# Flat-sheet fibre laser cutting machine

**Who and why**
- Workshops of water, power and transport utilities. They cut brackets, covers and repair parts from steel sheet and now wait weeks for outside cutters.
- They buy by tender: the lowest compliant bid wins, and wear parts must stay obtainable for 10 years.
- 300 machines a year.

**Work to be done**
- Cutting field 3000 x 1500 mm.
- Carry 7,000 N of plate, a full 20 mm sheet, set down by crane.
- Two people push in sheets of up to 200 kg, at a height of 0.9 m at most.
- Both horizontal axes: 60 m/min and 0.5 g.
- Repeat a position within ±0.05 mm.
- Lift the nozzle at least 90 mm above the sheet support, to clear tipped parts.
- Scrap comes out without unloading the table.

**Limits**
- Floor space 5.2 x 3.4 m, with the controls in any position; scrap may be drawn out into the aisle.
- Mass 3.5 t at most, without plate.
- Sparks, slag and metal dust all day.

**What it must fit**
- Laser source: 2 kW, 19-inch case, water-cooled. Its 8 mm delivery fibre may bend to 200 mm radius where it moves and 150 mm where it lies still.
- Supply: 380 V three-phase with neutral, 14 kW. Chiller and extractor have their own.
- Nitrogen at 20 bar, oxygen, compressed air; cooling water at 4 bar.
- Extraction: 1,500 m³/h through a 160 mm hose.

**Safety**
- The buyer screens the room. Its guard contacts connect to an IEC 60825-1 remote interlock.
- One stop button takes power from motion and laser.

**Price**
- Tender price of at most €45,000, without chiller and extractor.

## Design

**What the sheet and the crane ask for**

A crane has to set a 20 mm plate straight down, and people push lighter sheets in by hand. Together these want an open top and open sides. An enclosure would need a sliding roof or a table that drives out. A second, exchanging table would add more than 3 m to a bed that is already 4.4 m long, and the floor space is 5.2 m. So I choose one fixed table with a gantry passing over it. The price points the same way. The cost is that laser safety depends on the buyer's screened room. The console stands inside it, and a start button there could fire the laser with someone beside the table. So start and reset are on a control box, to be hung outside the screens in view of the table, with a second stop button. It plugs into the rear of the bed, and without it the machine doesn't start.

The table is 51 toothed slats, 3 mm thick and 60 mm apart, dropped into four slotted ties. Burnt slats lift out by hand. The ties rest on four cross bars, 12 x 100 mm, 1 m apart. An inner bar takes a third of the plate, 2,333 N. With the ties at 250 and 740 mm from the middle and a span of 1,720 mm, the moment is 517 N m. On a section modulus of 20,000 mm³ that is 26 MPa. Between two bars an inner tie takes 96 N m on 9,600 mm³, or 10 MPa, and a slat sees less.

The slat tips stand at 780 mm. Seven ball units in front and five at the left stand 8 mm higher, for sheets pushed in by hand.

**A bed that needs no large mill**

Two side beams of 200 x 400 x 10 mm tube carry the rails. Ten cross members tie them to a central fume duct, and six M24 feet level the bed. Walls of 20 mm would add about 330 kg a side and take 3.0 t to nearly 3.7 t, over the limit. They aren't needed. With 170 kg of gantry midway between feet 1,870 mm apart, a beam sags F·L³/48EI = 0.005 mm.

The rails need straight seats 3.6 m long. Milling the welded bed on a portal mill would give them, but it costs machine time on a very large piece. Instead I mill four steel pads, each 1,800 mm long, with shoulders for rail and rack. They are aligned on jack screws, grouted with 3 mm of epoxy and bolted down. This moves the accuracy from the mill to the fitter's straightedge and level, and I accept that for the price.

**Moving 285 kg at half a g**

I estimate gantry, carriage and slide at 285 kg. Seen through the 5:1 reducers, the two Y rotors and reducer inputs add about 80 kg. At 0.5 g that asks for 365 x 4.9 = 1.8 kN.

A ball screw loses here. At 40 mm diameter and 3.2 m length it whirls near 500 rpm, and a lead of 40 mm would need 1,500 rpm. A long belt stretches under load. So I take ground helical racks of module 2, with pinions of 30 teeth that travel 200 mm a turn.

A 7.2 N m motor gives 7.2 x 5 x 0.92 / 0.0318 m = 1.04 kN, so two give 2.08 kN. Two 4.8 N m motors would give only 1.39 kN. At three times rated torque a reducer passes 99 N m, and it bears 130.

Driving one end only would leave up to 1.6 kN m for guide blocks 360 mm apart, and the beam would skew. Hence one motor at each end. X needs about 98 kg x 4.9 = 480 N, and one 4.8 N m motor gives 694 N. At 60 m/min the motors turn at 1,500 rpm.

The beam is an aluminium extrusion of about 32 kg/m with crossed webs inside. A steel box of similar outline with 10 mm walls would weigh about 47 kg/m and need its seats welded on. The die forms the rail seats, rack seat and bolting lips, and only the working faces are milled. At 300 beams a year the die pays. Counting only the four outer walls, about 2.2 x 10⁷ mm⁴, the 63 kg carriage bends it by 0.07 mm over 1,980 mm. The head follows the sheet by a capacitive sensor, which takes that out.

The slide runs on two size 15 rails with a 16 x 10 ball screw. A 1.27 N m motor gives 734 N. The screw would run back under the slide's weight, so this motor has a brake.

**The fibre decides the chains**

The fibre may flex at 200 mm radius and no less. For X and Z I take chains of that radius. Along Y, a 200 mm chain would put the fibre 25 mm higher where it enters the drop box and leave 240 mm of rise for two still bends. I use a 175 mm chain and give the fibre its own tier, 25 mm outside the middle line, so it also bends at 200. The rise is then 265 mm. Leaning the fibre by 60 mm makes the leg 272 mm, and the two bends of 150 mm radius use 270. It fits with 2 mm to spare, so it must be laid in with care, before the other lines.

The gas hose is 10 x 6.5 mm. At 20 bar its wall sees 2 x 6.5 / 3.5 = 3.7 MPa. Before release a hose must be chosen that is rated for 20 bar and for oxygen and bursts at no less than 80 bar; a stiffer one may need wider bends.

**Smoke, slag and scrap**

1,500 m³/h drawn through the whole table gives under 0.09 m/s. I divide it into three zones of 1 m, each with an air-driven gate on the duct. One open zone gives 0.42 m³/s over 1.0 x 1.59 m, or 0.26 m/s. Six folded hoppers drop slag into three carts that roll out at the right. Ridge hoods keep beam and slag out of the fume slots. Bellows cover the Y and X rails, and a pump oils their blocks and racks.

**Electrics inside the bed**

A separate cabinet would take floor space and site wiring. The rear of the bed holds three rooms: the source with its water, the sealed switchgear, and a gallery for outgoing lines. The computer and oil pump sit behind the front door. A trunk under the bed joins the two ends. The console swings on an arm at the front right.

**How it is made and put together**

At 300 a year, sheet parts are laser-cut and folded, frames are sawn and welded, and milling is kept for the guides, the drives, their end stops and the console's joints. Rails, drives, head and switchgear are catalogue goods, which serves both price and spares. The racks are drilled to order and the bellows made to size.

The bed is welded, painted and levelled. Fume gates, hoppers and slats go in next, then the rear bay and the front compartment with their devices. Pads, rails, racks, end seats and Y drives follow, then the bed's skin, and after it beam, carriage, slide and head. Each drive is built on its plate and drawn into mesh by two screws. Chains, lines, gantry covers and console come last. The Z blocks and nut are greased by hand with the head cover off.

**Check against the brief**

- Field: met, travel 3000 x 1500 mm.
- 7,000 N of plate: met by calculation for a plate at rest, with 26 MPa in the bars against a yield point of 235; a hard landing is to be tested.
- 200 kg by hand: to be tested. At a friction of 0.2 the sheet drags with about 390 N on the slats.
- Loading height: met, 788 mm over the balls, where 900 are allowed.
- 60 m/min and 0.5 g: met by calculation. With the carriage at one end, the nearer Y motor moves 207 kg and needs 1.01 of its rated 1.04 kN; friction comes out of its short-time peak of 3.1 kN.
- ±0.05 mm: missed as drawn, if a position is approached from both sides. Reducer play of 3 arcmin is 0.03 mm at the rack, and the mesh is drawn with 0.12 mm; the band is 0.10 mm wide. The fitter must draw the mesh to well under 0.07 mm along the whole rack, or the control must always approach from one side; then it is to be tested.
- Nozzle lift: missed. The nozzle itself rises 107 mm at the upper switch, but tipped parts are cleared only in part: the beam passes 80 mm above the slats, and the screw tips under the cable trough behind it 45 mm. To pass at 90 mm, the beam must rise by 10 mm and the trough with its chain by 45 before release. The head then reaches 10 mm less far down, and the fibre's way has to be worked out again.
- Scrap: met for slag and offcuts that fall between the slats and through the hoppers' 260 x 300 mm outlets; the carts roll out under a loaded table.
- Floor space: met, about 4.7 x 3.05 m of the 5.2 x 3.4 m, with the console at its worst.
- Mass: 3.0 t estimated, to be weighed.
- Sparks, slag and dust all day: not shown. Steel hoods and guards shield duct and rails, but the bellows' cloth isn't specified against sparks. A flame-resistant one must be chosen, and tried in long cutting.
- Laser source: met, its case of 532 x 483 x 148 mm stands in a room of 665 x 754 x 335 mm.
- Supply: met. 6.5 kW for the source, about 5.5 for the drives and 0.5 for controls make 12.5 of the 14 kW.
- Fibre: still to be worked out for the raised trough. At the present heights the layout keeps 200 mm moving and 150 mm still, but with only 2 mm to spare in the drop box; to be checked when the first one is laid in.
- Gases and water: missed for the gases until a hose is chosen and its bends are worked out. The lines are laid out; then all are to be pressure-tested.
- Extraction: the 159 mm spigot takes the hose; capture is to be tested.
- Interlock and stop: two channels, which drop the contactors and the torque of the Y, X and Z drives; to be validated. That alone would leave the focus motor inside the head and the fume gates supplied. So the relay's fifth safety contact, which feeds laser enable and gas valves, also feeds the focus drive and a dump valve that vents the gates' air when its current goes. With 3 A for the focus drive and at most 2 A for the rest, the contact carries 5 A and bears 6.
- Ten years of spares: to be agreed with suppliers.
- Price: not costed; the parts list must be priced against the €45,000 before the tender. The open table, grouted pads, folded sheet and catalogue drives serve it. Grinding the long sheet edges by hand works against it.

One weak spot remains at the ends of travel. The switch is met 2 mm past the travel and the buffer after 35. With the carriage in the middle, the peak of 6.2 kN stops 365 kg from 1 m/s in 29 mm. With it at one end, the nearer motor has 207 kg on 3.1 kN and needs 33 mm, which just reaches the buffer. Without mains I expect about 80 mm, but after the switch gap and buffer give only 33 + 15 = 48 mm. So before release the rubber buffers must give way to shock absorbers that take 104 J each, the energy of 207 kg at 1 m/s. For X, with 98 kg and 49 J, the way without mains has still to be worked out. The end stops have to be worked out again for the shock absorbers, as only 35 mm is free between the toe of a Y stop and the bellows. Both cases are to be tested.

The changes that I ask for before release aren't in the model yet. It still has the rubber buffers, the 10 x 6.5 mm gas hose, bellows of unspecified cloth, and the beam and cable trough at their present heights. Of the control box it shows only the socket and its lines, since the box hangs away from the machine.

design.py (build123d, millimetres) builds the pieces and their assembly, and ends with product, the parts list, where each made piece names the folder of its shop programs. Its other words: bodies: what moves as one, the first standing still; joins: how the copies of a body hold; joints: a tree, each at 0 in the pose drawn; stops: copies that meet at the end of a range; couples: gears, screws, belts and cables; cables: drawn only; order: each copy with the way it comes from, and how far; show: about six seconds of the product at work; slings: cloth or cord fast to two bodies; carries: the load of its use; yearly: how many are made in a year; spec: the ratings, loads, sizes and flows of such a product; drives: what moves each axis; tools: tool points with their payload. Part 1 of 6:

FILE: design.py
"""Open single-table fibre laser cutter with a field of 3000 x 1500 mm.

Pieces that stand once or twice are drawn from the datum of their link: the bed (middle of its front edge, on the floor),
the gantry (middle of the beam's face), the carriage (its middle, on the beam's face) or the console (the post's axis).
"""
import math
from collections import defaultdict, namedtuple
from contextlib import contextmanager
from itertools import pairwise, product as crossed

from build123d import *


X, Y, Z = Vector(1, 0, 0), Vector(0, 1, 0), Vector(0, 0, 1)
CUT = Mode.SUBTRACT

# ---------------------------------------------------------------- screws
PITCH = {3: 0.5, 4: 0.7, 5: 0.8, 6: 1, 8: 1.25, 10: 1.5, 24: 3}
CLEARANCE = {3: 3.4, 4: 4.5, 5: 5.5, 6: 6.6, 8: 9, 10: 11}
COUNTERBORE = {4: 8, 5: 10, 6: 11, 8: 15}
CAP_HEAD = {3: 5.5, 4: 7, 5: 8.5, 6: 10, 8: 13, 10: 16}
HEX_KEY = {3: 2.5, 4: 3, 5: 4, 6: 5, 8: 6, 10: 8}
STANDARD = {"Cap": "ISO4762", "Button": "ISO7380", "Flat": "ISO10642", "Set": "ISO4026"}
CLINCH = {5: (6.4, 8.7, 2), 6: (8.7, 11, 4)}  # self-clinching nuts: hole, outside, height
LUG_T, STAR_T = 1, 0.7  # an earth lug and its serrated washer
PANEL_THREAD, PANEL_HOLE = 22, 22.3  # IEC 60947-5-1 panel hole

# One row or pattern of screws: the heads bear at the points and look along way; the thread begins grip below them.
Screws = namedtuple("Screws", "kind d length grip way points")


def grid(xs, ys, zs):
    return [(x, y, z) for x in xs for y in ys for z in zs]


def pair(half, middle=0):
    return [middle - half, middle + half]


def row(count, pitch, middle=0):
    return [middle + (k - (count - 1) / 2) * pitch for k in range(count)]


def moved(screws, place):
    return screws._replace(way=(place * Pos(screws.way)).position - place.position, points=[tuple((place * Pos(p)).position) for p in screws.points])


def mirrored(screws):
    return screws._replace(way=Vector(-screws.way.X, screws.way.Y, screws.way.Z), points=[(-x, y, z) for x, y, z in screws.points])


# ---------------------------------------------------------------- axes, and where they stand
GANTRY_Y, CARRIAGE_X, NOZZLE_Z = 1700, -620, 800
Y_RANGE, X_RANGE, Z_RANGE, FOCUS_RANGE = (-1090, 1910), (-130, 1370), (-35, 89), (-12, 12)  # Z from pad to pad; between its switches it works over 120, down to 13 under the slats' tips
SWING_RANGE, SWIVEL_RANGE = (-90, 10), (-45, 135)  # the tray stays clear of the passing gantry
FIELD_Y, FIELD_LENGTH, FIELD_HALF = 1930, 3000, 750
GANTRY = Pos(0, GANTRY_Y, 0)
CARRIAGE = Pos(CARRIAGE_X, GANTRY_Y, 0)
HALF_TURN = Rot(0, 0, 180)
HERE = Location()
TO_FRONT, TO_REAR = Rot(90, 0, 0), Rot(-90, 0, 0)  # they lay a piece's +z toward the front or the rear

# ---------------------------------------------------------------- outside of the bed
HALF, LENGTH = 1100, 4400
SKIRT_Z, PANEL_Z, RAIL_Z, DECK_Z, RIM_Z = 150, 660, 705, 760, 765
SKIN, STOUT, LONG_R = 2, 3, 4  # sheet thicknesses; the inside radius of bends that run the bed's length
EDGE_BREAK, LONG_EDGE = 0.3, 400  # on the sheet edges that a hand grips or runs along
CORNER_R, CORNER_X, ROUND_CORNER_X = 110, 870, 960
FRONT_CORNER_Y, REAR_CORNER_Y, SEAM = 340, 4005, 1
FLANGE_X, RIM_X, RETURN = 1044, 1064, 32  # inner edges of the top flanges and of the rim; width of the bottom flanges
SKIN_SCREW_X, SKIRT_SCREW_X, END_SCREW_Y = 1054, 1079, 20
DECK_X, DECK_Y, REAR_RIM_Y = 980, 405, 4272
FAN_Y, FAN_Z, FAN_SIZE, FAN_HOLE, FAN_DEPTH = 210, 534, 200, 170, 80
LOCK_X, LOCK_Z = pair(607, 45), 622
SIEVE_X, SIEVE_Z = row(6, 20, -965), row(9, 20, 420)
HANDLE_Y, HANDLE_Z = (4315, 4350), (265, 555)
NOTCH_Y, NOTCH_Z = 480, 303
TRAY_Y, TRAY_X, TRAY_Z = (685, 3755), 1235, (360, 458)
PORT_Y, PORT_Z, PORT_D = row(3, 60, 3620), 425, 50

# ---------------------------------------------------------------- welded bed
BED_Y = 2240  # the side beams, feet and ribs are symmetric about it
SIDE_X, SIDE_W, SIDE_Z, SIDE_WALL, SIDE_LENGTH, CAP_T = 960, 200, (240, 640), 10, 3864, 8
SIDE_IN, SIDE_OUT = pair(SIDE_W / 2, SIDE_X)
SIDE_Y = pair(SIDE_LENGTH / 2, BED_Y)
FRAME_Y = pair(SIDE_LENGTH / 2 + CAP_T, BED_Y)
FOOT_X, FOOT_Y, FOOT_D, FOOT_THREAD = 990, row(3, 1870, BED_Y), 115, 24
FOOT_PLATE, FOOT_PLATE_Z, FOOT_NUT_H, LEG, LEG_WALL = 140, (100, 120), 21.5, 100, 8
DUCT_HALF, DUCT_Z, DUCT_T, DUCT_R = 100, (240, 420), 5, 6
SPIGOT_D, SPIGOT_WALL, SPIGOT_Z = 159, 4, 330
CROSS_W, CROSS_H, CROSS_WALL = 200, 150, 8
ZONE = 1000
ZONE_Y, BAR_Y = row(3, ZONE, FIELD_Y), row(4, ZONE, FIELD_Y)
CROSS_Y = [410, *BAR_Y[1:], 4070]
BAR_T, BAR_Z = 12, (520, 620)
SHIELD_X, SHIELD_T, SHIELD_Z, SHIELD_LENGTH = 795, 12, (560, 755), 3040
RIB_T, RIB_Y, END_RIB_X = 10, row(5, 740, BED_Y), 975
CORNER_RIB_Y = pair(1920, BED_Y)
RIB_Z = (SKIRT_Z + SKIN, PANEL_Z - SKIN)
HEADER, HEADER_T, HEADER_Y = 25, 5, 20
HEADER_SCREW_Y, DOOR_LIP = HEADER_Y + 14, HEADER_Y - 2
BEARER_Y, BEARER_W, BEARER_H, BEARER_WALL = 170, 60, 100, 4
BEARER_Z = (DECK_Z - STOUT - BEARER_H, DECK_Z - STOUT)
TRUNK_X, TRUNK_Y, TRUNK_W, TRUNK_H, TRUNK_R = 805, (580, 3540), 100, 60, 6
TRUNK_Z = DUCT_Z[1] - CROSS_H - TRUNK_H / 2
TRACK_Y, TRACK_Z, TRACK_NOSE = (345, 4265), (590, 703), (375, 685)

# ---------------------------------------------------------------- table
SLAT_HALF, SLAT_Z, SLAT_T, TOOTH_PITCH, TOOTH_DEPTH = 790, (715, 780), 3, 30, 20
SLAT_Y = row(51, 60, FIELD_Y)
TIE_X, TIE_T, TIE_Z, SLOT_PLAY = [*pair(740), *pair(250)], 4, (605, 750), 0.4  # 4 thick, so that the laser cuts the slots
STRIP_X, STRIP_Y = (792, 852), (DECK_Y + SEAM, 3449)
FRONT_BALLS = [(x, 270) for x in row(4, 450)] + [(x, 120) for x in row(3, 450)]
SIDE_BALLS = [(-828, y) for y in row(5, 635, 2020)]
BALL_H = 28  # the balls take sheets that are pushed in by hand, to 200 kg; a crane sets heavier plate straight on the slats
HOPPER_X, HOPPER_Z, OUTLET = SHIELD_X / 2, (165, 575), (260, 300)
HANGER_Y = (ZONE - BAR_T) / 2 - STOUT
HOOD_HALF, HOOD_Z, HOOD_LENGTH, SADDLE_HALF, SADDLE_Y = 95, (502, 615), 800, 85, pair(350)
DAMPER_PORTS, DAMPER_PORT, DAMPER_STROKE, DAMPER_HALF, DAMPER_Y, CYLINDER_Z = row(4, 100, -100), (130, 45), 50, 86, (-335, 165), 22
DAMPER_PINS, DAMPER_END, BAFFLE_Y, HOSE_X, HOSE_Z = [(-76, -200), (76, -200), (0, 132)], DAMPER_Y[1], pair(350), row(3, -8, 42), DUCT_Z[1] + 29
CART_HALF, CART_W, CART_Z, CART_OUT = 900, 460, (45, 140), (50, -40, 0)
CASTORS = [(x, y) for x in pair(805) for y in pair(195)]

# ---------------------------------------------------------------- guides, racks and drives
Guide = namedtuple("Guide", "w h screw sink block_w block_h block_l across along depth port")
GUIDE_25 = Guide(23, 22, 6, 9, 48, 40, 84, 35, 35, 8, 36)  # HGH25CA
GUIDE_20 = Guide(20, 17.5, 5, 8.5, 44, 30, 77.5, 32, 36, 6, 33)  # HGH20CA
GUIDE_15 = Guide(15, 15, 4, 5.3, 34, 28, 61.4, 26, 26, 5, 26)  # HGH15CA
RAIL_PITCH, RUNNING = 60, 0.05
Y_RAIL_X, Y_RAIL_Y, Y_RAIL_Z, Y_RAIL_LENGTH, X_RAIL_LENGTH, Z_RAIL_LENGTH = 905, 2260, 661, 3600, 2040, 340
MODULE, TEETH, TOOTH_STEP, PINION_W, BACKLASH = 2, 30, 20 / 3, 30, 0.12
HELIX = math.acos(math.pi * MODULE / TOOTH_STEP)
PINION_R = TEETH * TOOTH_STEP / (2 * math.pi)
RACK, RACK_SCREW_X, RACK_PITCH, Y_RACK_LENGTH, X_RACK_LENGTH = 24, -13, 200, 3200, 1800  # a rack's origin is on its pitch line
Y_RACK_X, Y_RACK_Y, Y_RACK_Z = 968, 2460, 670
SHOULDER = 3  # the height of the milled edge that a rail or rack is pushed against
PAD_X, PAD_STEP_X, PAD_LENGTH, GROUT = (880, 965), 938, Y_RAIL_LENGTH // 2, 3
PAD_Z = SIDE_Z[1] + GROUT
DRIVE_Z, RATIO = 50, 5  # from the rack's seat up to the motor plate
MOTOR_PLATE_X, MOTOR_PLATE_HALF, MOTOR_PLATE_T, PILOT_D = (-65, 62), 95, 12, 110
REDUCER_TOP, REDUCER_SHAFT, MOTOR_SHAFT, PINION_Z, WASHER_D, WASHER_T = 142, 32, 22, -54, 44, 8
DRAW_BAR_X, DRAW_BAR_H, SLOT, WINDOW_R, X_WINDOW_REACH, Y_WINDOW_REACH = (-85, -68), 14, (6.5, 4.5), 38, 46, 100
SLOT_WASHER_BORE, SLOT_WASHER_D, SLOT_WASHER_T = 8.4, 16, 1.6  # ISO 7089 M8, 300 HV
# the buffer is met after 35, and it gives 15. A stop's origin is under the face that carries the buffer.
BUFFER, BUFFER_D, BUFFER_X, STOP_GAP = 30, 25, 14, 35
STOP_HALF, STOP_Y, STOP_WALL, STOP_RIM = 28, (-52, 78), 22, 12
SWITCH_X, SWITCH_Y, SWITCH_H, SWITCH_GAP = -16, (39, 71), 8, 3
OIL_THREAD, OIL_STUD, FITTING_H, OIL_PITCH, OIL_H, Y_OUTLETS, X_OUTLETS = 6, 5, 12, 12, 24, 6, 5
RING_BORE, RING_CORD, RING_SEAT = 5, 1.5, 1.2  # the O-ring on a block's top oil port
DOWEL, DOWEL_IN = 10, 10
DOWEL_SLOT_W, DOWEL_SLOT_L, DOWEL_SLOT_DEPTH = DOWEL + 0.03, DOWEL + 2, DOWEL_IN + 1  # for the second ISO 2338 dowel of a pair

# ---------------------------------------------------------------- gantry
SOLE_X, SOLE_Y, SOLE_Z = (870, 1040), (-64, 445), (700, 720)
Y_BLOCK_Y, Y_MOTOR_Y = (-20, 340), 320
RISER_X, RISER_W, RISER_Z, RISER_WINDOW, RISER_R = 990, 100, SOLE_Z[1] - 1, ((20, 150), (745, 835)), 12
BEAM_HALF, BEAM_W, BEAM_Z, LIP, LIP_T = 1045, 170, (860, 1012), 26, 15
RISER_Y = (-LIP - 2, BEAM_W + LIP + 2)
RISER_SEAT, RISER_SEAT_R = ((RISER_X - RISER_W / 2 - 4, SOLE_X[1] + 10), (RISER_Y[0] - 4, RISER_Y[1] + 4)), 9
BEAM_SEAT_Z, FACE_RAIL_Z, TOP_RAIL_Y, X_RACK_Y = 1030, 925, 150, 34
BEAM_WEB, BEAM_FLOOR, BEAM_ROOF, BEAM_FACE, BEAM_BACK = 5, 7, 12, 20, 12
HOUSING_X, HOUSING_Y, HOUSING_Z, HOUSING_LIP = (930, 1075), (-62, 417), (772, 1105), 22
HOUSING_VENTS = list(zip(row(8, 22, 322), (1010, 1010, 1010, 1005, 995, 985, 975, 965)))
HOUSING_VENT_Z = 875
TROUGH_X, TROUGH_Y, TROUGH_Z = (-1190, 1110), (420, 580), (830, 1073)  # the left end
BRACKET_X, BRACKET_Z, BRACKET_T = row(3, 760), (885, 995), 4
TROUGH_FLOOR_X, MOTOR_WAY_X, MOTOR_WAY_Z = 960, 875, 970
DROP_X = 1260
LAMP_AT = (1185, 480)
Y_BELLOWS_X, Y_BELLOWS_HALF, Y_BELLOWS_Z, Y_BELLOWS_Y = 959, 104, (724, 767), (FRONT_CORNER_Y, 4270)
X_BELLOWS_Y, X_BELLOWS_Z, X_SKIRT_Z = (-55, 205), (880, 1104), 1010
# A fold closes to 2.5, and opens to two pleats less 8. With the buffers squeezed, Y has 150 to 3260 between its frames and X 124 to 1724.
Y_PLEAT, Y_FOLDS, X_PLEAT, X_FOLDS, X_RIB, FRAME_T, RIDER_PLAY = 36, 52, 24, 44, 3, 3, 0.5  # the X stiffeners stand out as ribs
CLOTH = 2  # the cloth is 0.3 thick

# ---------------------------------------------------------------- carriage and Z slide
CARRIAGE_HALF, X_BLOCK_X = 113, pair(65)
TOP_PLATE_Y, TOP_PLATE_Z = (-GUIDE_20.block_h, 180), (1060, 1080)
Z_BASE_Y, Z_BASE_Z, CHANNEL_HALF, CHANNEL_Y = (-65, TOP_PLATE_Y[0]), (860, 1262), 32, -42
Z_FACE_Y = Z_BASE_Y[0] - SHOULDER
Z_RAIL_X, Z_RAIL_Z, Z_BLOCK_Z = pair(50), 1045, (940, 1090)
Z_RAIL_EDGE = Z_RAIL_X[1] + GUIDE_15.w / 2
SLIDE_HALF, SLIDE_Y, SLIDE_Z = 72, (-108, -93), (885, 1150)
SCREW_Y, SCREW_D, LEAD = CHANNEL_Y - 25, 16, 10
LOWER_SUPPORT_Z, UPPER_SUPPORT_Z, COUPLING_Z = (862, 882), (1170, 1195), (1218, 1258)
NUT_BLOCK_Z, NUT_D, NUT_FEED_DEPTH = (950, 1000), 28, 7
Z_MOUNT_T, Z_PILOT_D = 12, 50
Z_MOTOR_Z = Z_BASE_Z[1] + Z_MOUNT_T
HEAD_Y, HEAD_HOLES_Z, HEAD_TOP, OPTIC_D = SLIDE_Y[0] - 75.5, (111, 189), 364, 32
HEAD = Pos(0, HEAD_Y, NOZZLE_Z)
Z_SWITCH_AT = [Pos(87, Z_FACE_Y, z) for z in (884.5, 1199.5)]
Z_STOP_H, Z_STOP_T, Z_PAD_T, NUT_TOP, POST_T = 15, 14, 4, NUT_BLOCK_Z[1] + 15, 6
Z_STOP_AT = [Pos(0, CHANNEL_Y, NUT_BLOCK_Z[0] + Z_RANGE[0] - Z_PAD_T), Pos(0, CHANNEL_Y, NUT_TOP + Z_RANGE[1] + Z_PAD_T) * Rot(0, 180, 0)]
BASE_DOWELS = grid(pair(85), [Z_BASE_Y[1]], [sum(TOP_PLATE_Z) / 2])

# ---------------------------------------------------------------- carriage cover
COVER_HALF, COVER_Y, COVER_TOP, COVER_LOW, COVER_TAIL_Z = CARRIAGE_HALF + SKIN, (-100, 560), 1435, 860, 1135
NOSE_HALF, NOSE_Y, NOSE_Z, FLARE_Z = 75, (-236, -140), 1055, 925
COVER_VENT_Y, COVER_VENT_Z = row(23, 14, 200), row(4, 13, 1320)
HATCH_HALF, HATCH_Z = 66, (1295, 1428)
TIE_HALF, TIE_FRONT, TIE_LOW = 40, 270, 1150

# ---------------------------------------------------------------- drag chains: the origin is the middle of the bend, the runs point along +x
FIBRE_D, FIBRE_R, FIBRE_FLEX_R = 8, 150, 200  # the delivery fibre, and its least radius where it lies still and where a chain flexes it
Chain = namedtuple("Chain", "w h r fixed moving pitch tab_side")
Y_CHAIN = Chain(110, 76, 175, 1850, 565, 75, -1)
X_CHAIN = Chain(80, 36, FIBRE_FLEX_R, 760, 95, 48, -1)
Z_CHAIN = Chain(70, 42, FIBRE_FLEX_R, 140, 190, 47, 1)
CHAIN_WALL, CHAIN_TAB = 5, 45
Y_FIBRE_LEVEL, SEPARATOR_T = FIBRE_FLEX_R - Y_CHAIN.r, 2  # a separator keeps the fibre so far outside the Y chain's middle line, in a tier of its own
Y_CHAIN_AT = Pos(1170, 1550, TRAY_Z[0] + SKIN + Y_CHAIN.h / 2 + Y_CHAIN.r) * Rot(0, 0, 90)
X_CHAIN_AT = Pos(-830, 500, TROUGH_Z[0] + SKIN + X_CHAIN.h / 2 + X_CHAIN.r)  # on the gantry
Z_CHAIN_Y = (-165, -165 + 2 * Z_CHAIN.r)
Z_CHAIN_AT = Plane((0, sum(Z_CHAIN_Y) / 2, 1530), x_dir=-Z, z_dir=-Y).location  # on the carriage
POST_Y, MAST_Y = Z_CHAIN_Y[1] - Z_CHAIN.h / 2, Z_CHAIN_Y[0] + Z_CHAIN.h / 2
SHELF_Z, X_SEAT_Z = TRAY_Z[0] + SKIN + 2 * Y_CHAIN.r, TROUGH_Z[0] + SKIN + 2 * X_CHAIN.r  # under the moving ends of the Y and the X chain
DROP_MOUTH_Z, X_MOUTH_Z, X_SEAT_W = SHELF_Z + Y_CHAIN.h + 11, X_SEAT_Z + X_CHAIN.h + 5, 43

# ---------------------------------------------------------------- console
PIVOT_X, POST_X, ARM_Y = 1160, 1479, 435
CONSOLE = Pos(POST_X, ARM_Y, 0)
TUBE, TUBE_WALL, TUBE_R, FITTING, SOCKET = 70, 3, 8, 80, 40
ARM_Z, KNUCKLE_X, ELBOW_X, ELBOW_Z, COUPLER_Z = 341, 1245, 1372, 443, (888, 969)
ARM_BRACKET_Z, ARM_PLATE_T, ARM_PLATE_TOP = (228, 299), 12, 350
PIVOT_D, PIVOT_BORE, BUSH_D, BUSH_L, BUSH_FLANGE = 40, 28, 44, 30, 2
STOP_PIN_R, STOP_PIN_D, STOP_PIN_L, STOP_PIN_IN = 32, 10, 20, 13
DESK_X, DESK_Y, DESK_Z = (-354, 90), (-135, 52), 980
STAND_X, STAND_Y, TILT = (-134, 86), 42, 15
MONITOR_W, MONITOR_H, MONITOR_D = 310, 497, 32
MONITOR = Pos(STAND_X[1] - MONITOR_W / 2, -9, 1079) * Rot(-TILT, 0, 0)
STOP_BUTTON_AT, BUTTON_TAIL = (22, -45), 22
KEYBOARD_AT, MOUSE_AT = (-190, -86), (50, -86)

# ---------------------------------------------------------------- electrical bay
# Three rooms: the source and its water at the left, the sealed switchgear at the rear right, and before that a gallery for all that goes on to the machine.
# The gas valves hang outside, on the back wall, in a space that is open to the floor.
BAY_HALF, BAY_Y, BAY_LIP = 848, (3480, 4240), (3450, 4300)
BAY_Z, BAY_TOP = DUCT_Z[1] + STOUT, DECK_Z - SKIN
PARTITION_X, PARTITION_FLANGE, END_FLANGE, GALLERY_Y, GALLERY_FLANGE, DRAIN_AT = -177, 50, 25, 3715, 30, (-215, 4205)
LID_SEAM_X, LID_Y, SEAL_W, SEAL_T = PARTITION_X - 28, (BAY_LIP[0], REAR_RIM_Y - 2), 22, 2  # the foam is 3 thick, and is squeezed to 2
BAY_LID_X, SOURCE_LID_X, LID_Z = (LID_SEAM_X + SEAM, BAY_HALF), (-BAY_HALF, LID_SEAM_X - SEAM), pair(SKIN / 2, BAY_TOP + SEAL_T + SKIN / 2)
PLATE_X, PLATE_Y, PLATE_FOOT, PLATE_Z = (-170, 815), (3745, 4205), 26, BAY_Z + 22
UNIT_Y, DIN_X, DIN_Y, DIN_LENGTH, WIREWAY_Y = 4105, 320, 3872, 900, (3775, 3975)
BOARD_AT, BOARD_SIZE, BOARD_T, BOARD_HOLE, STANDOFF = (660, 4095), (200, 120), 1.6, 3.2, 10
PLUG_ROWS = {-51: ["supply", "laser", "lamp", "valves", "X limit 1", "safety", "X limit 2", "chiller"], 51: [f"{name} {k}" for k in range(1, 5) for name in ("Y limit", "drive")]}
BOARD_PLUGS = {name: (x, y) for y, names in PLUG_ROWS.items() for name, x in zip(names, row(8, 22))} | {"height": (-77, 17), "pressure": (55, 17), "buttons": (77, 17), "computer": (0, 17)}
SOURCE_AT, GAS_X, GAS_Z = (-525, 3800), -600, 560
REGULATOR_X, AIR_IN_X, VALVE_X, GAS_OUT_X = (-160, -105), -50, row(5, 36, 15), 152
GAS_INLET_X, WATER_INLET_X, CHILLER_X, INLET_Z = [GAS_X + x for x in (*REGULATOR_X, AIR_IN_X)], row(4, 50, -335), -200, 460
INTERLOCK_X = CHILLER_X + 50
STATION_AT = (INTERLOCK_X, 410)  # socket of the control box that hangs outside the screens
SOURCE_HOSE, HEAD_HOSE, HEAD_TUBE, GAS_HOSE, AIR_HOSE = 16, 8, 6, 10, 8  # outside diameters; the bores are 11, 5.5, 4, 6.5 and 5
MAINS_X, MAINS_Z, MAINS_BOX, MAINS_BOX_R, GLAND_X, MAIN_SWITCH_X, KEY_W, KEY_REACH = 300, 520, (200, 100), 6, 232, 330, 3.2, 13
BAY_FAN_X, EXHAUST_X, VENT_Z = 660, -60, 640
Unit = namedtuple("Unit", "width height fins xs sockets")
DRIVE_SOCKETS = ["power", "encoder", "control", "safety"]
SERVO_DRIVE, Z_SERVO_DRIVE, FOCUS_DRIVE = Unit(85, 180, 10, row(3, 100, -10), DRIVE_SOCKETS), Unit(60, 160, 8, [180], DRIVE_SOCKETS), Unit(45, 120, 0, [245], ["power", "head", "control"])
SENSOR_BOX = Unit(110, 60, 0, [340], ["supply", "sensor", "servo", "network", "upper limit", "lower limit", "commands"])
FILTER, SOCKET_Y, SOCKET_COLUMN, SOCKET_DEPTH = Unit(90, 85, 0, [460], ["load", "neutral", "line"]), row(4, 33), 48, 10
Module = namedtuple("Module", "width depth shoulder height poles xs")
BREAKER, CONTACTOR, SAFETY_RELAY = Module(54, 84, 50, 76, 3, row(3, 56, -34)), Module(45, 84, 62, 95, 4, (85, 135)), Module(45, 100, 78, 120, 6, [200])
SUPPLY, TERMINALS = Module(63, 125, 78, 120, 5, [275]), Module(248, 60, 32, 50, 40, [560])
SOURCE_HALF, SOURCE_PORT_Y, SOURCE_PORT_Z, FIBRE_PORT_Y = 266, (-100, -50, 60, 140), 90, -190
CABINET_Y = FRAME_Y[0] - STOUT
COMPUTER_AT, PUMP_AT, CABINET_PORT = (600, 420), (-650, 400), (820, 205)
MONITOR_SUPPLY, MONITOR_SUPPLY_Z = Unit(60, 35, 0, [700], ["monitor", "line"]), 580

# ---------------------------------------------------------------- openings for cables, each with a rubber sleeve
Opening = namedtuple("Opening", "w h r wall")
CABLE_WINDOW, HOSE_WINDOW, TRAY_WINDOW, ROUND_WINDOW = Opening(110, 56, 12, STOUT), Opening(140, 140, 12, STOUT), Opening(174, 50, 8, 2 * SKIN), Opening(50, 50, 25, STOUT)
AIR_WINDOW, ENTRY_WINDOW, BEAM_PORT = Opening(28, 12, 5, STOUT), Opening(330, 84, 8, STOUT), Opening(PORT_D, PORT_D, PORT_D / 2, SIDE_W)
TRUNK_MOUTH = Opening(TRUNK_W - 2 * SKIN, TRUNK_H - 2 * SKIN, TRUNK_R - SKIN, 10)
BAFFLE_WINDOWS = [Plane((x, STOUT / 2, HOSE_Z - DUCT_Z[1]), X, Y) for x in pair(HOSE_X[1])]
BAY_WINDOWS = [Plane((0, BAY_Y[0] + STOUT, 468), X, Y), Plane((MAINS_X, BAY_Y[1] - STOUT, MAINS_Z), X, -Y)]
HOSE_WINDOW_AT, PARTITION_WINDOW_AT = Plane((-305, BAY_Y[1] - STOUT, 600), X, -Y), Plane((PARTITION_X, SOURCE_AT[1] + FIBRE_PORT_Y, 565), Y, X)
ENTRY_AT, ENTRY_WAYS = Plane((520, GALLERY_Y, 688), X, Y), grid(row(13, 24), row(3, 24), [0])
TRAY_WINDOW_AT = Plane((HALF + SKIN, PORT_Y[1] - 1, PORT_Z - 2), Y, X)
CABINET_WINDOW_AT = Plane((CABINET_PORT[0], CABINET_Y, CABINET_PORT[1]), X, -Y)
TROUGH_WINDOWS = [Plane((x, TROUGH_Y[0] + SKIN, MOTOR_WAY_Z), Z, Y) for x in pair(MOTOR_WAY_X)]

# ---------------------------------------------------------------- screw patterns of the bed
RAIL_SCREWS = {g: Screws("Cap", g.screw, length, g.h - g.sink, Z, grid([0], row(count, RAIL_PITCH), [g.h - g.sink])) for g, length, count in ((GUIDE_25, 25, 60), (GUIDE_20, 20, X_RAIL_LENGTH // RAIL_PITCH), (GUIDE_15, 20, 6))}
Y_RACK_SCREWS, X_RACK_SCREWS = (Screws("Cap", 6, 30, 17, Z, grid([RACK_SCREW_X], row(length // RACK_PITCH, RACK_PITCH), [17])) for length in (Y_RACK_LENGTH, X_RACK_LENGTH))
PAD_AT = {s: [Pos(0, y, 0) * turn for y in pair(PAD_LENGTH / 2, Y_RAIL_Y)] for s, turn in ((1, HERE), (-1, HALF_TURN))}
PAD_SCREWS = Screws("Cap", 8, 25, 15, Z, grid([927], row(7, 280), [SIDE_Z[1] + 15]))
JACK_SCREWS = Screws("Set", 6, 20, 0, Z, grid((887, 955), row(4, 460), [SIDE_Z[1] + 20]))
Y_STOPS = [(1012, GANTRY_Y + SOLE_Y[0] + Y_RANGE[0] - STOP_GAP - BUFFER, 0), (1012, GANTRY_Y + SOLE_Y[1] + Y_RANGE[1] + STOP_GAP + BUFFER, 180)]
Y_STOP_AT = {s: [Pos(s * x, y, SIDE_Z[1]) * Rot(0, 0, turn) for x, y, turn in Y_STOPS] for s in (1, -1)}
Y_STOP_H, X_STOP_H = (path - SWITCH_GAP - SWITCH_H - base for path, base in ((SOLE_Z[0], SIDE_Z[1]), (TOP_PLATE_Z[0], BEAM_Z[1])))
STOP_SCREWS = {h: Screws("Cap", 8, length, h, Z, [(BUFFER_X, STOP_Y[1] - 12, h), *grid((BUFFER_X, -2), [-40], [h])]) for h, length in ((Y_STOP_H, 60), (X_STOP_H, 50))}
BUFFER_Z = {Y_STOP_H: sum(SOLE_Z) / 2 - SIDE_Z[1] - Y_STOP_H, X_STOP_H: 16}  # over the toe
SWITCH_SCREWS = Screws("Cap", 3, 10, SWITCH_H - 3, Z, grid(pair(6, SWITCH_X), [SWITCH_Y[0] + 11], [SWITCH_H - 3]))
CASTOR_STEMS = Screws("Set", 6, 8, 0, -Z, [(x, y, CART_Z[0]) for x, y in CASTORS])
HANGER_SCREWS = Screws("Button", 6, 12, STOUT, Y, grid((-300, 260), [-HANGER_Y], [600]))
STRIP_SCREWS = Screws("Flat", 5, 16, DECK_Z - SHIELD_Z[1], Z, grid([SHIELD_X + SHIELD_T / 2], row(6, 580, FIELD_Y), [DECK_Z]))
BALL_SCREWS = Screws("Button", 5, 8, 1.5, Z, grid([0], pair(27), [1.5]))
CYLINDER_SCREWS = Screws("Cap", 5, 10, 4, Z, grid(pair(22), (240, 320), [4]))
RAIL_FIXINGS = Screws("Button", 5, 12, 2 * SKIN, Z, grid([SKIN_SCREW_X], RIB_Y, [PANEL_Z + SKIN]))
SKIRT_SCREWS = Screws("Button", 5, 10, SKIN, -Z, grid([SKIRT_SCREW_X], RIB_Y, [SKIRT_Z]))
CORNER_SCREWS = [Screws("Button", 5, 10, SKIN, -Z, [(SKIRT_SCREW_X, side, SKIRT_Z), (END_RIB_X, end, SKIRT_Z)]) for side, end in zip(CORNER_RIB_Y, (END_SCREW_Y, LENGTH - END_SCREW_Y))]
ROUND_CORNER_SCREW = Screws("Button", 5, 10, SKIN, Z, [(END_RIB_X, END_SCREW_Y, PANEL_Z)])
ROUND_RAIL_SCREW = RAIL_FIXINGS._replace(points=[(SKIN_SCREW_X, CORNER_RIB_Y[0], PANEL_Z + SKIN)])
RIM_SCREWS, FRONT_RIM_SCREWS, REAR_RIM_SCREWS = (Screws("Button", 5, 8, SKIN, Z, grid([SKIN_SCREW_X], ys, [RAIL_Z + SKIN])) for ys in (row(5, 850, 2170), (160, 280), (4080, 4300)))
CORNER_LID_SCREWS = Screws("Button", 5, 8, SKIN, Z, grid([1078], (150, 300), [RIM_Z]))
FRONT_RAIL_SCREWS = Screws("Button", 5, 8, SKIN, Z, grid(row(4, 540), [HEADER_SCREW_Y], [PANEL_Z]))
REAR_RAIL_SCREWS = Screws("Button", 5, 10, 2 * SKIN, Z, grid(row(4, 540), [LENGTH - HEADER_SCREW_Y], [PANEL_Z + SKIN]))
REAR_SKIRT_SCREWS = Screws("Button", 5, 8, SKIN, -Z, grid(row(4, 540), [LENGTH - HEADER_SCREW_Y], [SKIRT_Z]))
TRAY_SCREWS = Screws("Button", 5, 16, 2 * SKIN, X, grid([HALF + SKIN], RIB_Y, [TRAY_Z[1] - 12]))
FAN_SCREWS = Screws("Button", 4, 8, SKIN, -X, grid([HALF - SKIN], pair(60, FAN_Y), pair(93, FAN_Z)))
VENT_SCREWS = FAN_SCREWS._replace(length=10, grip=STOUT, points=[(HALF - STOUT, y, z) for _, y, z in FAN_SCREWS.points])
CABINET_SCREWS = Screws("Button", 6, 12, STOUT, -Y, grid(pair(910), [CABINET_Y], (300, 580)))
CABINET_TAB_SCREW = Screws("Button", 6, 12, STOUT, -X, [(END_RIB_X - RIB_T / 2 - STOUT, 70, 182)])
DOOR_PINS = Screws("Cap", 5, 6, 0, Z, grid(pair(700, 45), [19], [RIB_Z[0] + STOUT]))
CAM_SCREW, LOCK_SQUARE = Screws("Button", 6, 12, 0.2, Y, [(0, HEADER_Y + HEADER_T + STOUT, 0)]), 8
DECK_SCREWS = Screws("Button", 5, 8, STOUT, Z, grid(row(4, 500), [FRAME_Y[0] + 22], [DECK_Z]))
BEARER_SCREWS = Screws("Button", 5, 8, STOUT, Z, grid(row(4, 500), [BEARER_Y], [DECK_Z]))
BAY_SCREWS = Screws("Button", 6, 12, STOUT, Z, grid(pair(790), (3500, CROSS_Y[-1]), [BAY_Z]))
LIP_Y, EDGE_Y = pair(397, sum(LID_Y) / 2), pair(135, sum(LID_Y) / 2)
BAY_LIP_SCREWS, SOURCE_LIP_SCREWS = (Screws("Button", 5, 10, SKIN + SEAL_T, Z, grid(row(n, pitch, sum(xs) / 2), LIP_Y, [LID_Z[1]])) for xs, n, pitch in ((BAY_LID_X, 4, 320), (SOURCE_LID_X, 3, 280)))
EDGE_SCREWS = [BAY_LIP_SCREWS._replace(points=grid([x], EDGE_Y, [LID_Z[1]])) for x in (16 - BAY_HALF, *pair(12, LID_SEAM_X), BAY_HALF - 16)]
REAR_DECK_SCREWS = Screws("Button", 5, 8, SKIN, Z, grid(row(4, 520), [4286], [DECK_Z]))
ARM_PLATE_SCREWS = Screws("Cap", 10, 25, ARM_PLATE_T, X, grid([SIDE_OUT + ARM_PLATE_T], pair(53, ARM_Y), (275, 330)))
ARM_BRACKET_SCREWS = Screws("Flat", 8, 25, ARM_PLATE_T, -X, grid([SIDE_OUT], pair(24, ARM_Y), (245, 284)))
Y_BELLOWS_ANCHORS = [Screws("Button", 5, 12, FRAME_T, Z, grid([END_RIB_X], ys, [RIB_Z[1] + FRAME_T])) for ys in ((250, 280), (4295, 4325))]

# ---------------------------------------------------------------- screw patterns of the bay
PLATE_SCREWS = Screws("Button", 6, 12, STOUT, Z, grid((-140, 780), (PLATE_Y[0] - 14, PLATE_Y[1] + 14), [BAY_Z + STOUT]))
# An earth lug lies under a screw in a thread or, on thin sheet, under the nut of a screw that comes through. Those that move are measured from their link's datum.
EARTH_AT = {name: Plane(at, lead, way).location for name, at, lead, way in (
    ("plate", (790, DIN_Y, PLATE_Z), -Y, Z), ("bed", (SIDE_IN, 3760, 340), -Y, -X), ("cabinet", (740, CABINET_Y, 245), X, -Y), ("table", (TIE_X[-1] + TIE_T / 2, 3437, 660), Y, X),
    ("slide", (-56, SLIDE_Y[0], 1134), Z, -Y), ("panel", (MAINS_X + 78, LENGTH - SKIN, MAINS_Z), -Z, -Y), ("bay lid", (770, 3950, LID_Z[0]), -Y, -Z), ("source lid", (-400, 3530, LID_Z[0]), X, -Z),
    ("corner", (SKIRT_SCREW_X, 180, SKIRT_Z + SKIN), Y, Z), ("drop box", (1150, TROUGH_Y[1], 830), -X, -Y), ("trough", (1000, TROUGH_Y[1] - SKIN, 860), X, -Y))}
ON_SHEET = ("panel", "bay lid", "source lid", "corner", "drop box", "trough")
LUG_SCREW, LUG_BOLT = Screws("Cap", 6, 12, LUG_T + STAR_T, Z, [(0, 0, LUG_T + STAR_T)]), Screws("Button", 6, 12, SKIN + LUG_T + STAR_T, -Z, [(0, 0, -SKIN)])
EARTH_SCREWS = {name: moved(LUG_BOLT if name in ON_SHEET else LUG_SCREW, at) for name, at in EARTH_AT.items()}
DIN_SCREWS = Screws("Button", 5, 8, 1, Z, grid(row(3, 430), [0], [1]))
SOURCE_SCREWS = Screws("Button", 6, 12, 3, Z, grid(pair(280), pair(160), [3]))
GAS_SCREWS = Screws("Button", 5, 10, 3, Z, grid(pair(205), pair(55), [3]))
UNIT_SCREWS = Screws("Button", 5, 10, 3, Z, grid([0], pair(80), [3]))
COMPUTER_SCREWS = Screws("Button", 5, 10, 3, Z, grid(pair(140), pair(80), [3]))
BOARD_SCREWS = Screws("Cap", 3, 6, BOARD_T, Z, grid(row(4, 62), pair(39), [BOARD_T]))

# ---------------------------------------------------------------- screw patterns of a drive
REDUCER_SCREWS = Screws("Flat", 8, 25, MOTOR_PLATE_T, -Z, grid(pair(46), pair(46), [0]))  # 130 circle
MOTOR_SCREWS = Screws("Cap", 8, 25, 12, Z, grid(pair(51.3), pair(51.3), [12]))  # 130 servo flange, 145 circle
PINION_SCREW = Screws("Flat", 8, 25, WASHER_T + 1, -Z, [(0, 0, PINION_Z - WASHER_T)])  # with thread locker
MOTOR_PLATE_SCREWS = Screws("Cap", 8, 30, MOTOR_PLATE_T + SLOT_WASHER_T, Z, grid((-35, 28), pair(80), [MOTOR_PLATE_T + SLOT_WASHER_T]))
DRAW_BAR_SCREWS = Screws("Cap", 6, 25, DRAW_BAR_H, Z, grid([sum(DRAW_BAR_X) / 2], pair(58), [DRAW_BAR_H]))
DRAW_SCREWS = Screws("Cap", 6, 30, MOTOR_PLATE_X[0] - DRAW_BAR_X[0], -X, grid([DRAW_BAR_X[0]], pair(76), [MOTOR_PLATE_T / 2]))  # set the mesh; tightened once the plate is clamped
Y_DRIVE_AT = Pos(Y_RACK_X + PINION_R, Y_MOTOR_Y, Y_RACK_Z + DRIVE_Z)
X_DRIVE_AT = Pos(0, X_RACK_Y + PINION_R, BEAM_SEAT_Z + DRIVE_Z) * Rot(0, 0, 90)


def block_screws(guide, length, grip):
    return Screws("Cap", guide.screw, length, grip, Z, grid(pair(guide.across / 2), pair(guide.along / 2), [guide.block_h + grip]))


def oil_way(way, *points):
    """Where a fitting or a nipple is screwed in."""
    return Screws("Set", OIL_THREAD, OIL_STUD, 0, way, list(points))


def block_feeds(guide, ats, face):
    """The oil ways over the blocks' top ports, in a plate that reaches so far from the rail's seat."""
    return [moved(oil_way(Z, (0, guide.port, face)), at) for at in ats]


def chain_screws(chain):
    """The screws in the fixed and in the moving end tab."""
    fixed = chain.tab_side * (chain.h / 2 - CHAIN_WALL) - chain.r
    moving = chain.r - chain.h / 2 + CHAIN_WALL
    ends = [Screws("Button", 5, 10, CHAIN_WALL, Z * way, grid([run + CHAIN_TAB / 2], pair(chain.w / 2 - 11), [z])) for run, z, way in ((chain.fixed, fixed, -chain.tab_side), (chain.moving, moving, 1))]
    if chain is Y_CHAIN:  # from below, through the shelf of the drop box
        ends[1] = ends[1]._replace(grip=SKIN, way=-Z, points=[tuple(p) for p in below(ends[1], CHAIN_WALL + SKIN)])
    return ends


# ---------------------------------------------------------------- screw patterns of the gantry
Y_BLOCK_AT = [Pos(Y_RAIL_X, y, Y_RAIL_Z) * turn for y, turn in zip(Y_BLOCK_Y, (HERE, HALF_TURN))]
Y_BLOCK_SCREWS = block_screws(GUIDE_25, 20, 13)
Y_FEEDS = [*block_feeds(GUIDE_25, Y_BLOCK_AT, SOLE_Z[1] - Y_RAIL_Z), oil_way(Z, (Y_RACK_X, 211, SOLE_Z[1]))]  # the last drips on the rack
RISER_SCREWS = Screws("Cap", 8, 30, 10, -Z, grid(pair(30, RISER_X), (0, BEAM_W), [RISER_Z - 10]))
RISER_DOWELS = grid([RISER_X], (0, BEAM_W), [RISER_Z])
BEAM_SCREWS = Screws("Cap", 8, 30, LIP_T, Z, grid(pair(35, RISER_X), (-14, BEAM_W + 14), [BEAM_Z[0] + LIP_T]))
BEAM_DOWEL, DOWEL_D, DOWEL_L = (RISER_X, BEAM_W + 14), 12, 24
TOP_RAIL_AT = Pos(0, TOP_RAIL_Y, BEAM_SEAT_Z) * Rot(0, 0, 90)
FACE_RAIL_AT = Pos(0, 0, FACE_RAIL_Z) * Rot(90, 0, 0) * Rot(0, 0, 90)
X_RACK_AT = Pos(0, X_RACK_Y, BEAM_SEAT_Z) * Rot(0, 0, 90)
X_STOP_AT = [Pos(s * (FIELD_HALF + COVER_HALF + STOP_GAP + BUFFER), 82, BEAM_Z[1]) * Rot(0, 0, s * 90) for s in (1, -1)]
END_PLATE_SCREWS = Screws("Button", 6, 16, STOUT, X, [(BEAM_HALF + STOUT, y, z) for y, z in ((10, 880), (10, 1005), (TOP_RAIL_Y, 1014))])
HOUSING_SCREWS = Screws("Button", 5, 8, SKIN, Z, grid([1062], row(3, 110, 75), [HOUSING_Z[1]]))
LEG_COVER_SCREWS = Screws("Button", 5, 10, SKIN, -Y, grid(pair(30, RISER_X), [RISER_Y[0] - SKIN], [(HOUSING_Z[0] + BEAM_Z[0]) / 2]))
BRACKET_SCREWS = Screws("Button", 6, 16, BRACKET_T, Y, grid([22], [BEAM_W + BRACKET_T], pair(35, sum(BRACKET_Z) / 2)))
TROUGH_SCREWS = Screws("Button", 5, 10, BRACKET_T, -Y, grid([-22], [TROUGH_Y[0] - BRACKET_T], pair(35, sum(BRACKET_Z) / 2)))
DROP_SCREWS = [Screws("Button", 5, 8, SKIN, Y * s, grid([1093], [y + s * SKIN], row(3, 85, 955))) for y, s in zip(TROUGH_Y, (-1, 1))]
OIL_SCREWS = Screws("Button", 5, 10, 3, Z, grid(pair(52), [0], [3]))
Y_OIL_AT, X_OIL_AT = Pos(760, 440, TROUGH_Z[0] + SKIN), Pos(-70, 300, COVER_TAIL_Z + STOUT) * Rot(0, 0, -90)
GUARD_SCREWS = Screws("Button", 5, 10, SKIN, -X, grid([SOLE_X[0] - SKIN], pair(100, sum(SOLE_Y) / 2), [sum(SOLE_Z) / 2]))
Y_BELLOWS_SCREWS = [Screws("Button", 5, 12, FRAME_T, Z, grid(pair(50, Y_BELLOWS_X), [y], [SOLE_Z[1] + FRAME_T])) for y in (SOLE_Y[0] + 12, SOLE_Y[1] - 12)]
X_BELLOWS_ANCHORS = Screws("Button", 5, 8, FRAME_T, -X, [(BEAM_HALF - FRAME_T, X_BELLOWS_Y[0] + 11, X_BELLOWS_Z[0] - 9), (BEAM_HALF - FRAME_T, X_BELLOWS_Y[1] - 11, X_SKIRT_Z - 9)])

# ---------------------------------------------------------------- screw patterns of the carriage
TOP_BLOCK_AT, FACE_BLOCK_AT = ([Pos(x, 0, 0) * at * turn for x, turn in zip(X_BLOCK_X, (HERE, HALF_TURN))] for at in (TOP_RAIL_AT, FACE_RAIL_AT))
TOP_FEEDS = [*block_feeds(GUIDE_20, TOP_BLOCK_AT, TOP_PLATE_Z[1] - BEAM_SEAT_Z), oil_way(Z, (102, X_RACK_Y - 5, TOP_PLATE_Z[1]))]  # the last drips on the rack
FACE_FEEDS = block_feeds(GUIDE_20, FACE_BLOCK_AT, -Z_FACE_Y)
TOP_BLOCK_SCREWS, FACE_BLOCK_SCREWS, Z_BLOCK_SCREWS = block_screws(GUIDE_20, 16, 11), block_screws(GUIDE_20, 30, 25), block_screws(GUIDE_15, 12, 8)
Z_BASE_SCREWS = Screws("Cap", 6, 40, 26, -Y, grid([*pair(72), *pair(97)], [Z_BASE_Y[1] - 26], [sum(TOP_PLATE_Z) / 2]))
Z_RAIL_AT = [Pos(x, Z_BASE_Y[0], Z_RAIL_Z) * Rot(90, 0, 0) for x in Z_RAIL_X]
Z_BLOCK_AT = [Pos(x, Z_BASE_Y[0], z) * Rot(90, 0, 0) * turn for z, turn in zip(Z_BLOCK_Z, (HERE, HALF_TURN)) for x in Z_RAIL_X]
Z_FEEDS, NUT_FEED = block_feeds(GUIDE_15, Z_BLOCK_AT, Z_BASE_Y[0] - SLIDE_Y[0]), oil_way(Z, (18.5, SCREW_Y, NUT_BLOCK_Z[1] + 10))  # greased by hand, with the head cover off
SUPPORT_SCREWS = [Screws("Cap", 5, 35, 25, -Y, grid(pair(23), [CHANNEL_Y - 25], zs)) for zs in ([sum(LOWER_SUPPORT_Z) / 2], pair(6.5, sum(UPPER_SUPPORT_Z) / 2))]  # BF12, BK12
NUT_SCREWS = Screws("Cap", 5, 20, 10, Z, grid(pair(13.4), pair(13.4, SCREW_Y), [NUT_BLOCK_Z[1] + 10]))  # DIN 69051 flange, 38 circle
NUT_BLOCK_SCREWS = Screws("Cap", 5, 20, 9, -Y, grid(pair(20), [SLIDE_Y[1] - 9], (958, 975)))
Z_MOUNT_SCREWS = Screws("Cap", 6, 25, Z_MOUNT_T, Z, grid([*pair(45), *pair(72)], [-45], [Z_MOTOR_Z]))
Z_MOTOR_SCREWS = Screws("Cap", 5, 16, 7, Z, grid(pair(24.7), pair(24.7, SCREW_Y), [Z_MOTOR_Z + 7]))  # 60 servo flange, 70 circle
Z_SWITCH_SCREWS = Screws("Cap", 3, 12, 5, -Y, grid([6], [-5], pair(5.5)))
HEAD_SCREWS = Screws("Cap", 6, 16, 5.5, -Y, grid(pair(50), [SLIDE_Y[0] - 5.5], [NOZZLE_Z + z for z in HEAD_HOLES_Z]))  # cutting head, 100 x 78
MAST_SCREWS = Screws("Button", 5, 12, STOUT, -Y, grid(pair(20), [SLIDE_Y[0] - STOUT], [SLIDE_Z[1] - 11]))
Z_STOP_SCREWS = Screws("Cap", 6, 25, Z_STOP_H, -Y, grid(pair(20), [-Z_STOP_H], [-Z_STOP_T / 2]))
POST_SCREWS = Screws("Button", 6, 16, POST_T, Z, grid(pair(25), [144], [TOP_PLATE_Z[1] + POST_T]))
SHELF_SCREWS = Screws("Button", 6, 10, STOUT, Y, grid(pair(40), [POST_Y + STOUT], (1165, 1215)))
COVER_SCREWS = Screws("Button", 5, 12, SKIN, X, grid([COVER_HALF], (15, 42, 125), [sum(TOP_PLATE_Z) / 2]))
TAIL_SCREWS = Screws("Button", 5, 8, SKIN, X, grid([COVER_HALF], (235, 415), [COVER_TAIL_Z + 17]))

TIE_SCREWS = [Screws("Button", 5, 8, SKIN, Z, grid([24], (TIE_FRONT + 20, COVER_Y[1] - 50), [COVER_TOP])), Screws("Button", 5, 8, SKIN, Y, grid([24], [COVER_Y[1]], (TIE_LOW + 20, COVER_TOP - 50)))]
NOSE_SCREWS = Screws("Button", 5, 8, SKIN, X, grid([COVER_HALF], [COVER_Y[0] + 14], (900, 1390)))
HATCH_SCREWS = Screws("Button", 5, 8, SKIN, -Y, grid([0], [NOSE_Y[0] - SKIN], (HATCH_Z[0] + 8, HATCH_Z[1] - 8)))
X_BELLOWS_SCREWS = Screws("Button", 5, 8, FRAME_T, X, grid([COVER_HALF + FRAME_T], (0, 150), [X_BELLOWS_Z[1] + 11]))

# ---------------------------------------------------------------- screw patterns of the console
KNUCKLE_SCREWS, ELBOW_ARM_SCREWS = (Screws("Button", 5, 12, (FITTING - TUBE) / 2, Y, grid([x], [ARM_Y + FITTING / 2], pair(16, ARM_Z))) for x in (KNUCKLE_X - SOCKET / 2, ELBOW_X + SOCKET / 2))
ELBOW_POST_SCREWS, COUPLER_SCREWS = (Screws("Button", 5, 12, (FITTING - TUBE) / 2, Y, grid(pair(16, POST_X), [ARM_Y + FITTING / 2], [z])) for z in (ELBOW_Z - SOCKET / 2, COUPLER_Z[0] + SOCKET / 2))
PIVOT_SET_SCREWS = Screws("Set", 8, 16, -4, Y, grid([PIVOT_X], [ARM_Y + PIVOT_D / 2 + 16], (ARM_Z - 30, ARM_Z - 18)))
HUB_SCREW = Screws("Cap", 5, 16, 0, Y, [(POST_X, ARM_Y + 34, COUPLER_Z[1] - BUSH_L - 4)])  # its head seats; its tip runs free in the groove
VESA_SCREWS = Screws("Button", 4, 12, SKIN + STOUT, Y, grid(pair(50), [MONITOR_D + STOUT], pair(50, MONITOR_H / 2)))  # VESA 100
STAND_LID_SCREWS = Screws("Button", 5, 8, SKIN, Y, grid(pair(88, sum(STAND_X) / 2), [STAND_Y + STOUT + SKIN], [1030]))


# ================================================================ features
WAYS = {"X": X, "Y": Y, "Z": Z}


def across(axis, at=0):
    """The sketch plane across an axis. Its coordinates are y, z for X; x, z for Y; x, y for Z."""
    return {"X": Plane.YZ.offset(at), "Y": Plane.XZ.offset(-at), "Z": Plane.XY.offset(at)}[axis]


def outline(points):
    """A face through the points; a third number rounds that corner."""
    corners, marks = [Vector(p[0], p[1]) for p in points], []
    for k, (p, at) in enumerate(zip(points, corners)):
        a, b = (corners[k - 1] - at).normalized(), (corners[(k + 1) % len(corners)] - at).normalized()
        r, half = p[2] if len(p) > 2 else 0, math.radians(a.get_angle(b)) / 2
        marks.append((at + a * (r / math.tan(half)), at + (a + b).normalized() * (r / math.sin(half) - r), at + b * (r / math.tan(half))) if r else (at,))
    arcs = [Edge.make_three_point_arc(*m) for m in marks if len(m) == 3]
    lines = [Edge.make_line(m[-1], n[0]) for m, n in pairwise([*marks, marks[0]]) if (m[-1] - n[0]).length > 1e-6]
    return Face(Wire(lines + arcs))


def prism(axis, points, span, mode=Mode.ADD):
    """An outline across an axis, extruded over a span."""
    return extrude(across(axis, min(span)) * outline(points), amount=abs(span[1] - span[0]), dir=WAYS[axis], mode=mode)


def rect(us, vs, r=0):
    return [(us[0], vs[0], r), (us[1], vs[0], r), (us[1], vs[1], r), (us[0], vs[1], r)]


def block(xs, ys, zs, mode=Mode.ADD):
    return prism("Z", rect(xs, ys), zs, mode)


def windows(axis, outlines, span):
    return extrude([across(axis, min(span)) * outline(o) for o in outlines], amount=abs(span[1] - span[0]), dir=WAYS[axis], mode=CUT)


def rounds(d, points, way, length, mode=Mode.ADD):
    """Bosses or pins that start at the points."""
    return add([Solid.make_cylinder(d / 2, length, Plane(p, z_dir=way)) for p in points], mode=mode)


def holes(d, points, way, depth):
    return rounds(d, points, way, depth, CUT)


def turned(profile, mode=Mode.ADD, at=(0, 0)):
    """A profile of radii and heights, revolved about an upright axis."""
    return revolve(Pos(at) * (Plane.XZ * outline(profile)), Axis((*at, 0), Z), mode=mode)


def tube(axis, us, vs, wall, r, span):
    prism(axis, rect(us, vs, r), span)
    prism(axis, rect((us[0] + wall, us[1] - wall), (vs[0] + wall, vs[1] - wall), r - wall), span, CUT)


def fold(axis, line, span, t=SKIN, r=None):
    """Sheet that is bent about an axis. The line is one of its faces, with the metal on the left; a third number is an inside radius."""
    face = [Vector(p[0], p[1]) for p in line]
    left = [(b - a).normalized().rotate(Axis.Z, 90) for a, b in pairwise(face)]
    front, back = [], []
    for p, at, m, n in zip(line, face, [left[0], *left], [*left, left[-1]]):
        inside, turn, far = p[2] if len(p) > 2 else r or t, m.cross(n).Z, at + (m + n) * (t / (1 + m.dot(n)))
        bent = abs(turn) > 1e-6
        front.append((at.X, at.Y, bent * (inside + t * (turn > 0))))
        back.append((far.X, far.Y, bent * (inside + t * (turn < 0))))
    return prism(axis, front + back[::-1], span)


def below(screws, depth):
    return [Vector(p) - screws.way * depth for p in screws.points]


def clear(*patterns):
    """Clearance holes, countersunk for flat heads."""
    for s in patterns:
        holes(CLEARANCE[s.d], s.points, -s.way, s.grip)
        if s.kind == "Flat":
            add([Solid.make_cone(1.12 * s.d, s.d / 2, 0.62 * s.d, Plane(p, z_dir=-s.way)) for p in s.points], mode=CUT)


def counterbore(*patterns, depth):
    for s in patterns:
        holes(CLEARANCE[s.d], s.points, -s.way, s.grip)
        holes(COUNTERBORE[s.d], s.points, s.way, depth)


def tap(*patterns, through=None):
    """Tapped holes: through a wall of that thickness, or blind, with the core hole running on past the thread."""
    for s in patterns:
        depth = through or math.ceil(s.length - s.grip + 1.5 * PITCH[s.d])
        holes(s.d, below(s, s.grip), -s.way, depth)
        if not through:
            holes(round(s.d - PITCH[s.d], 1), below(s, s.grip), -s.way, depth + math.ceil(1.5 * PITCH[s.d]))


def nut_holes(*patterns, through=SKIN):
    """Holes for self-clinching nuts, in a wall that is too thin to tap."""
    for s in patterns:
        holes(CLINCH[s.d][0], below(s, s.grip), -s.way, through)


def oil_holes(*patterns, through):
    """Tapped at the mouth; the core hole runs on to the block."""
    for s in patterns:
        holes(s.d, s.points, -s.way, s.length + 3)
        holes(s.d - PITCH[s.d], s.points, -s.way, through)


def dowel_holes(d, points, way, depth):
    """Blind and reamed."""
    holes(d, points, way, depth)
    holes(d - 0.2, points, way, depth + 1)


def dowel_slot(first, second, way):
    """Blind and milled, at the second dowel of a pair. It points at the first, so it sets the angle and leaves their distance free."""
    plane = Plane(second, x_dir=Vector(second) - Vector(first), z_dir=way)
    extrude(plane * outline(rect(pair(DOWEL_SLOT_L / 2), pair(DOWEL_SLOT_W / 2), DOWEL_SLOT_W / 2)), amount=DOWEL_SLOT_DEPTH, dir=way, mode=CUT)


def opening_outline(size, more=0):
    return outline(rect(pair(size.w / 2 + more), pair(size.h / 2 + more), size.r + more))


def openings(size, *planes):
    for plane in planes:
        extrude(plane * opening_outline(size), amount=size.wall, dir=-plane.z_dir, mode=CUT)


def mouths(sheet, centres):
    """Face and outline, on both sides of a sheet, of the openings about these points."""
    return [(face, wire) for face in sheet.faces() for wire in face.inner_wires() if any((wire.bounding_box().center() - Vector(c)).length < 2 * STOUT for c in centres)]


def edges_broken(sheet, t=SKIN, hand_holes=()):
    """Chamfers both sides of a sheet's long level cut edges, and of its hand holes."""
    with BuildPart() as part:
        add(sheet)
        cut_faces = part.faces().filter_by(lambda face: face.area < t * face.outer_wire().length / 2)
        long_edges = cut_faces.edges().filter_by(lambda edge: edge.length > LONG_EDGE).filter_by(Axis.Z, reverse=True)
        chamfer([*long_edges, *(edge for _, wire in mouths(part.part, hand_holes) for edge in wire.edges())], EDGE_BREAK)
    return part.part


def left_hand(right):
    with BuildPart() as part:
        add(right)
        mirror(about=Plane.YZ, mode=Mode.REPLACE)
    return part.part


# ================================================================ welded bed
def side_beam(side):
    with BuildPart() as part:
        tube("Y", pair(SIDE_W / 2, side * SIDE_X), SIDE_Z, SIDE_WALL, 2 * SIDE_WALL, SIDE_Y)
        tap(*(moved(STOP_SCREWS[Y_STOP_H], at) for at in Y_STOP_AT[side]), *(moved(PAD_SCREWS, at) for at in PAD_AT[side]), through=SIDE_WALL)
        if side > 0:
            tap(ARM_PLATE_SCREWS, EARTH_SCREWS["bed"], through=SIDE_WALL)
            holes(PORT_D, grid([SIDE_OUT], PORT_Y, [PORT_Z]), -X, SIDE_W)
    return part.part


def make_right_side_beam():
    return side_beam(1)


def make_left_side_beam():
    return side_beam(-1)


def make_beam_cap():
    with BuildPart() as part:
        prism("Y", rect(pair(SIDE_W / 2), SIDE_Z, 2 * SIDE_WALL), (0, CAP_T))
        holes(CABINET_SCREWS.d, [(s * (SIDE_X - x), 0, z) for x, _, z in CABINET_SCREWS.points if x > 0 for s in (1, -1)], Y, CAP_T)
    return part.part


def make_fume_duct():
    low, top = sum(DUCT_Z) / 2, DUCT_Z[1]
    with BuildPart() as part:
        fold("Y", [(DUCT_HALF, low), (DUCT_HALF, top), (-DUCT_HALF, top), (-DUCT_HALF, low)], SIDE_Y, DUCT_T, DUCT_R)
        windows("Z", [rect(pair(DAMPER_PORT[0] / 2), pair(DAMPER_PORT[1] / 2, zone + y), 5) for zone in ZONE_Y for y in DAMPER_PORTS], (top - DUCT_T, top))
        holes(5, [(x, zone + y, top) for zone in ZONE_Y for x, y in DAMPER_PINS], -Z, DUCT_T)
        tap(*(moved(CYLINDER_SCREWS, Pos(0, zone, top)) for zone in ZONE_Y), through=DUCT_T)
    return part.part


def make_duct_floor():
    low, top = DUCT_Z[0], sum(DUCT_Z) / 2
    with BuildPart() as part:
        fold("Y", [(-DUCT_HALF, top), (-DUCT_HALF, low), (DUCT_HALF, low), (DUCT_HALF, top)], SIDE_Y, DUCT_T, DUCT_R)
    return part.part
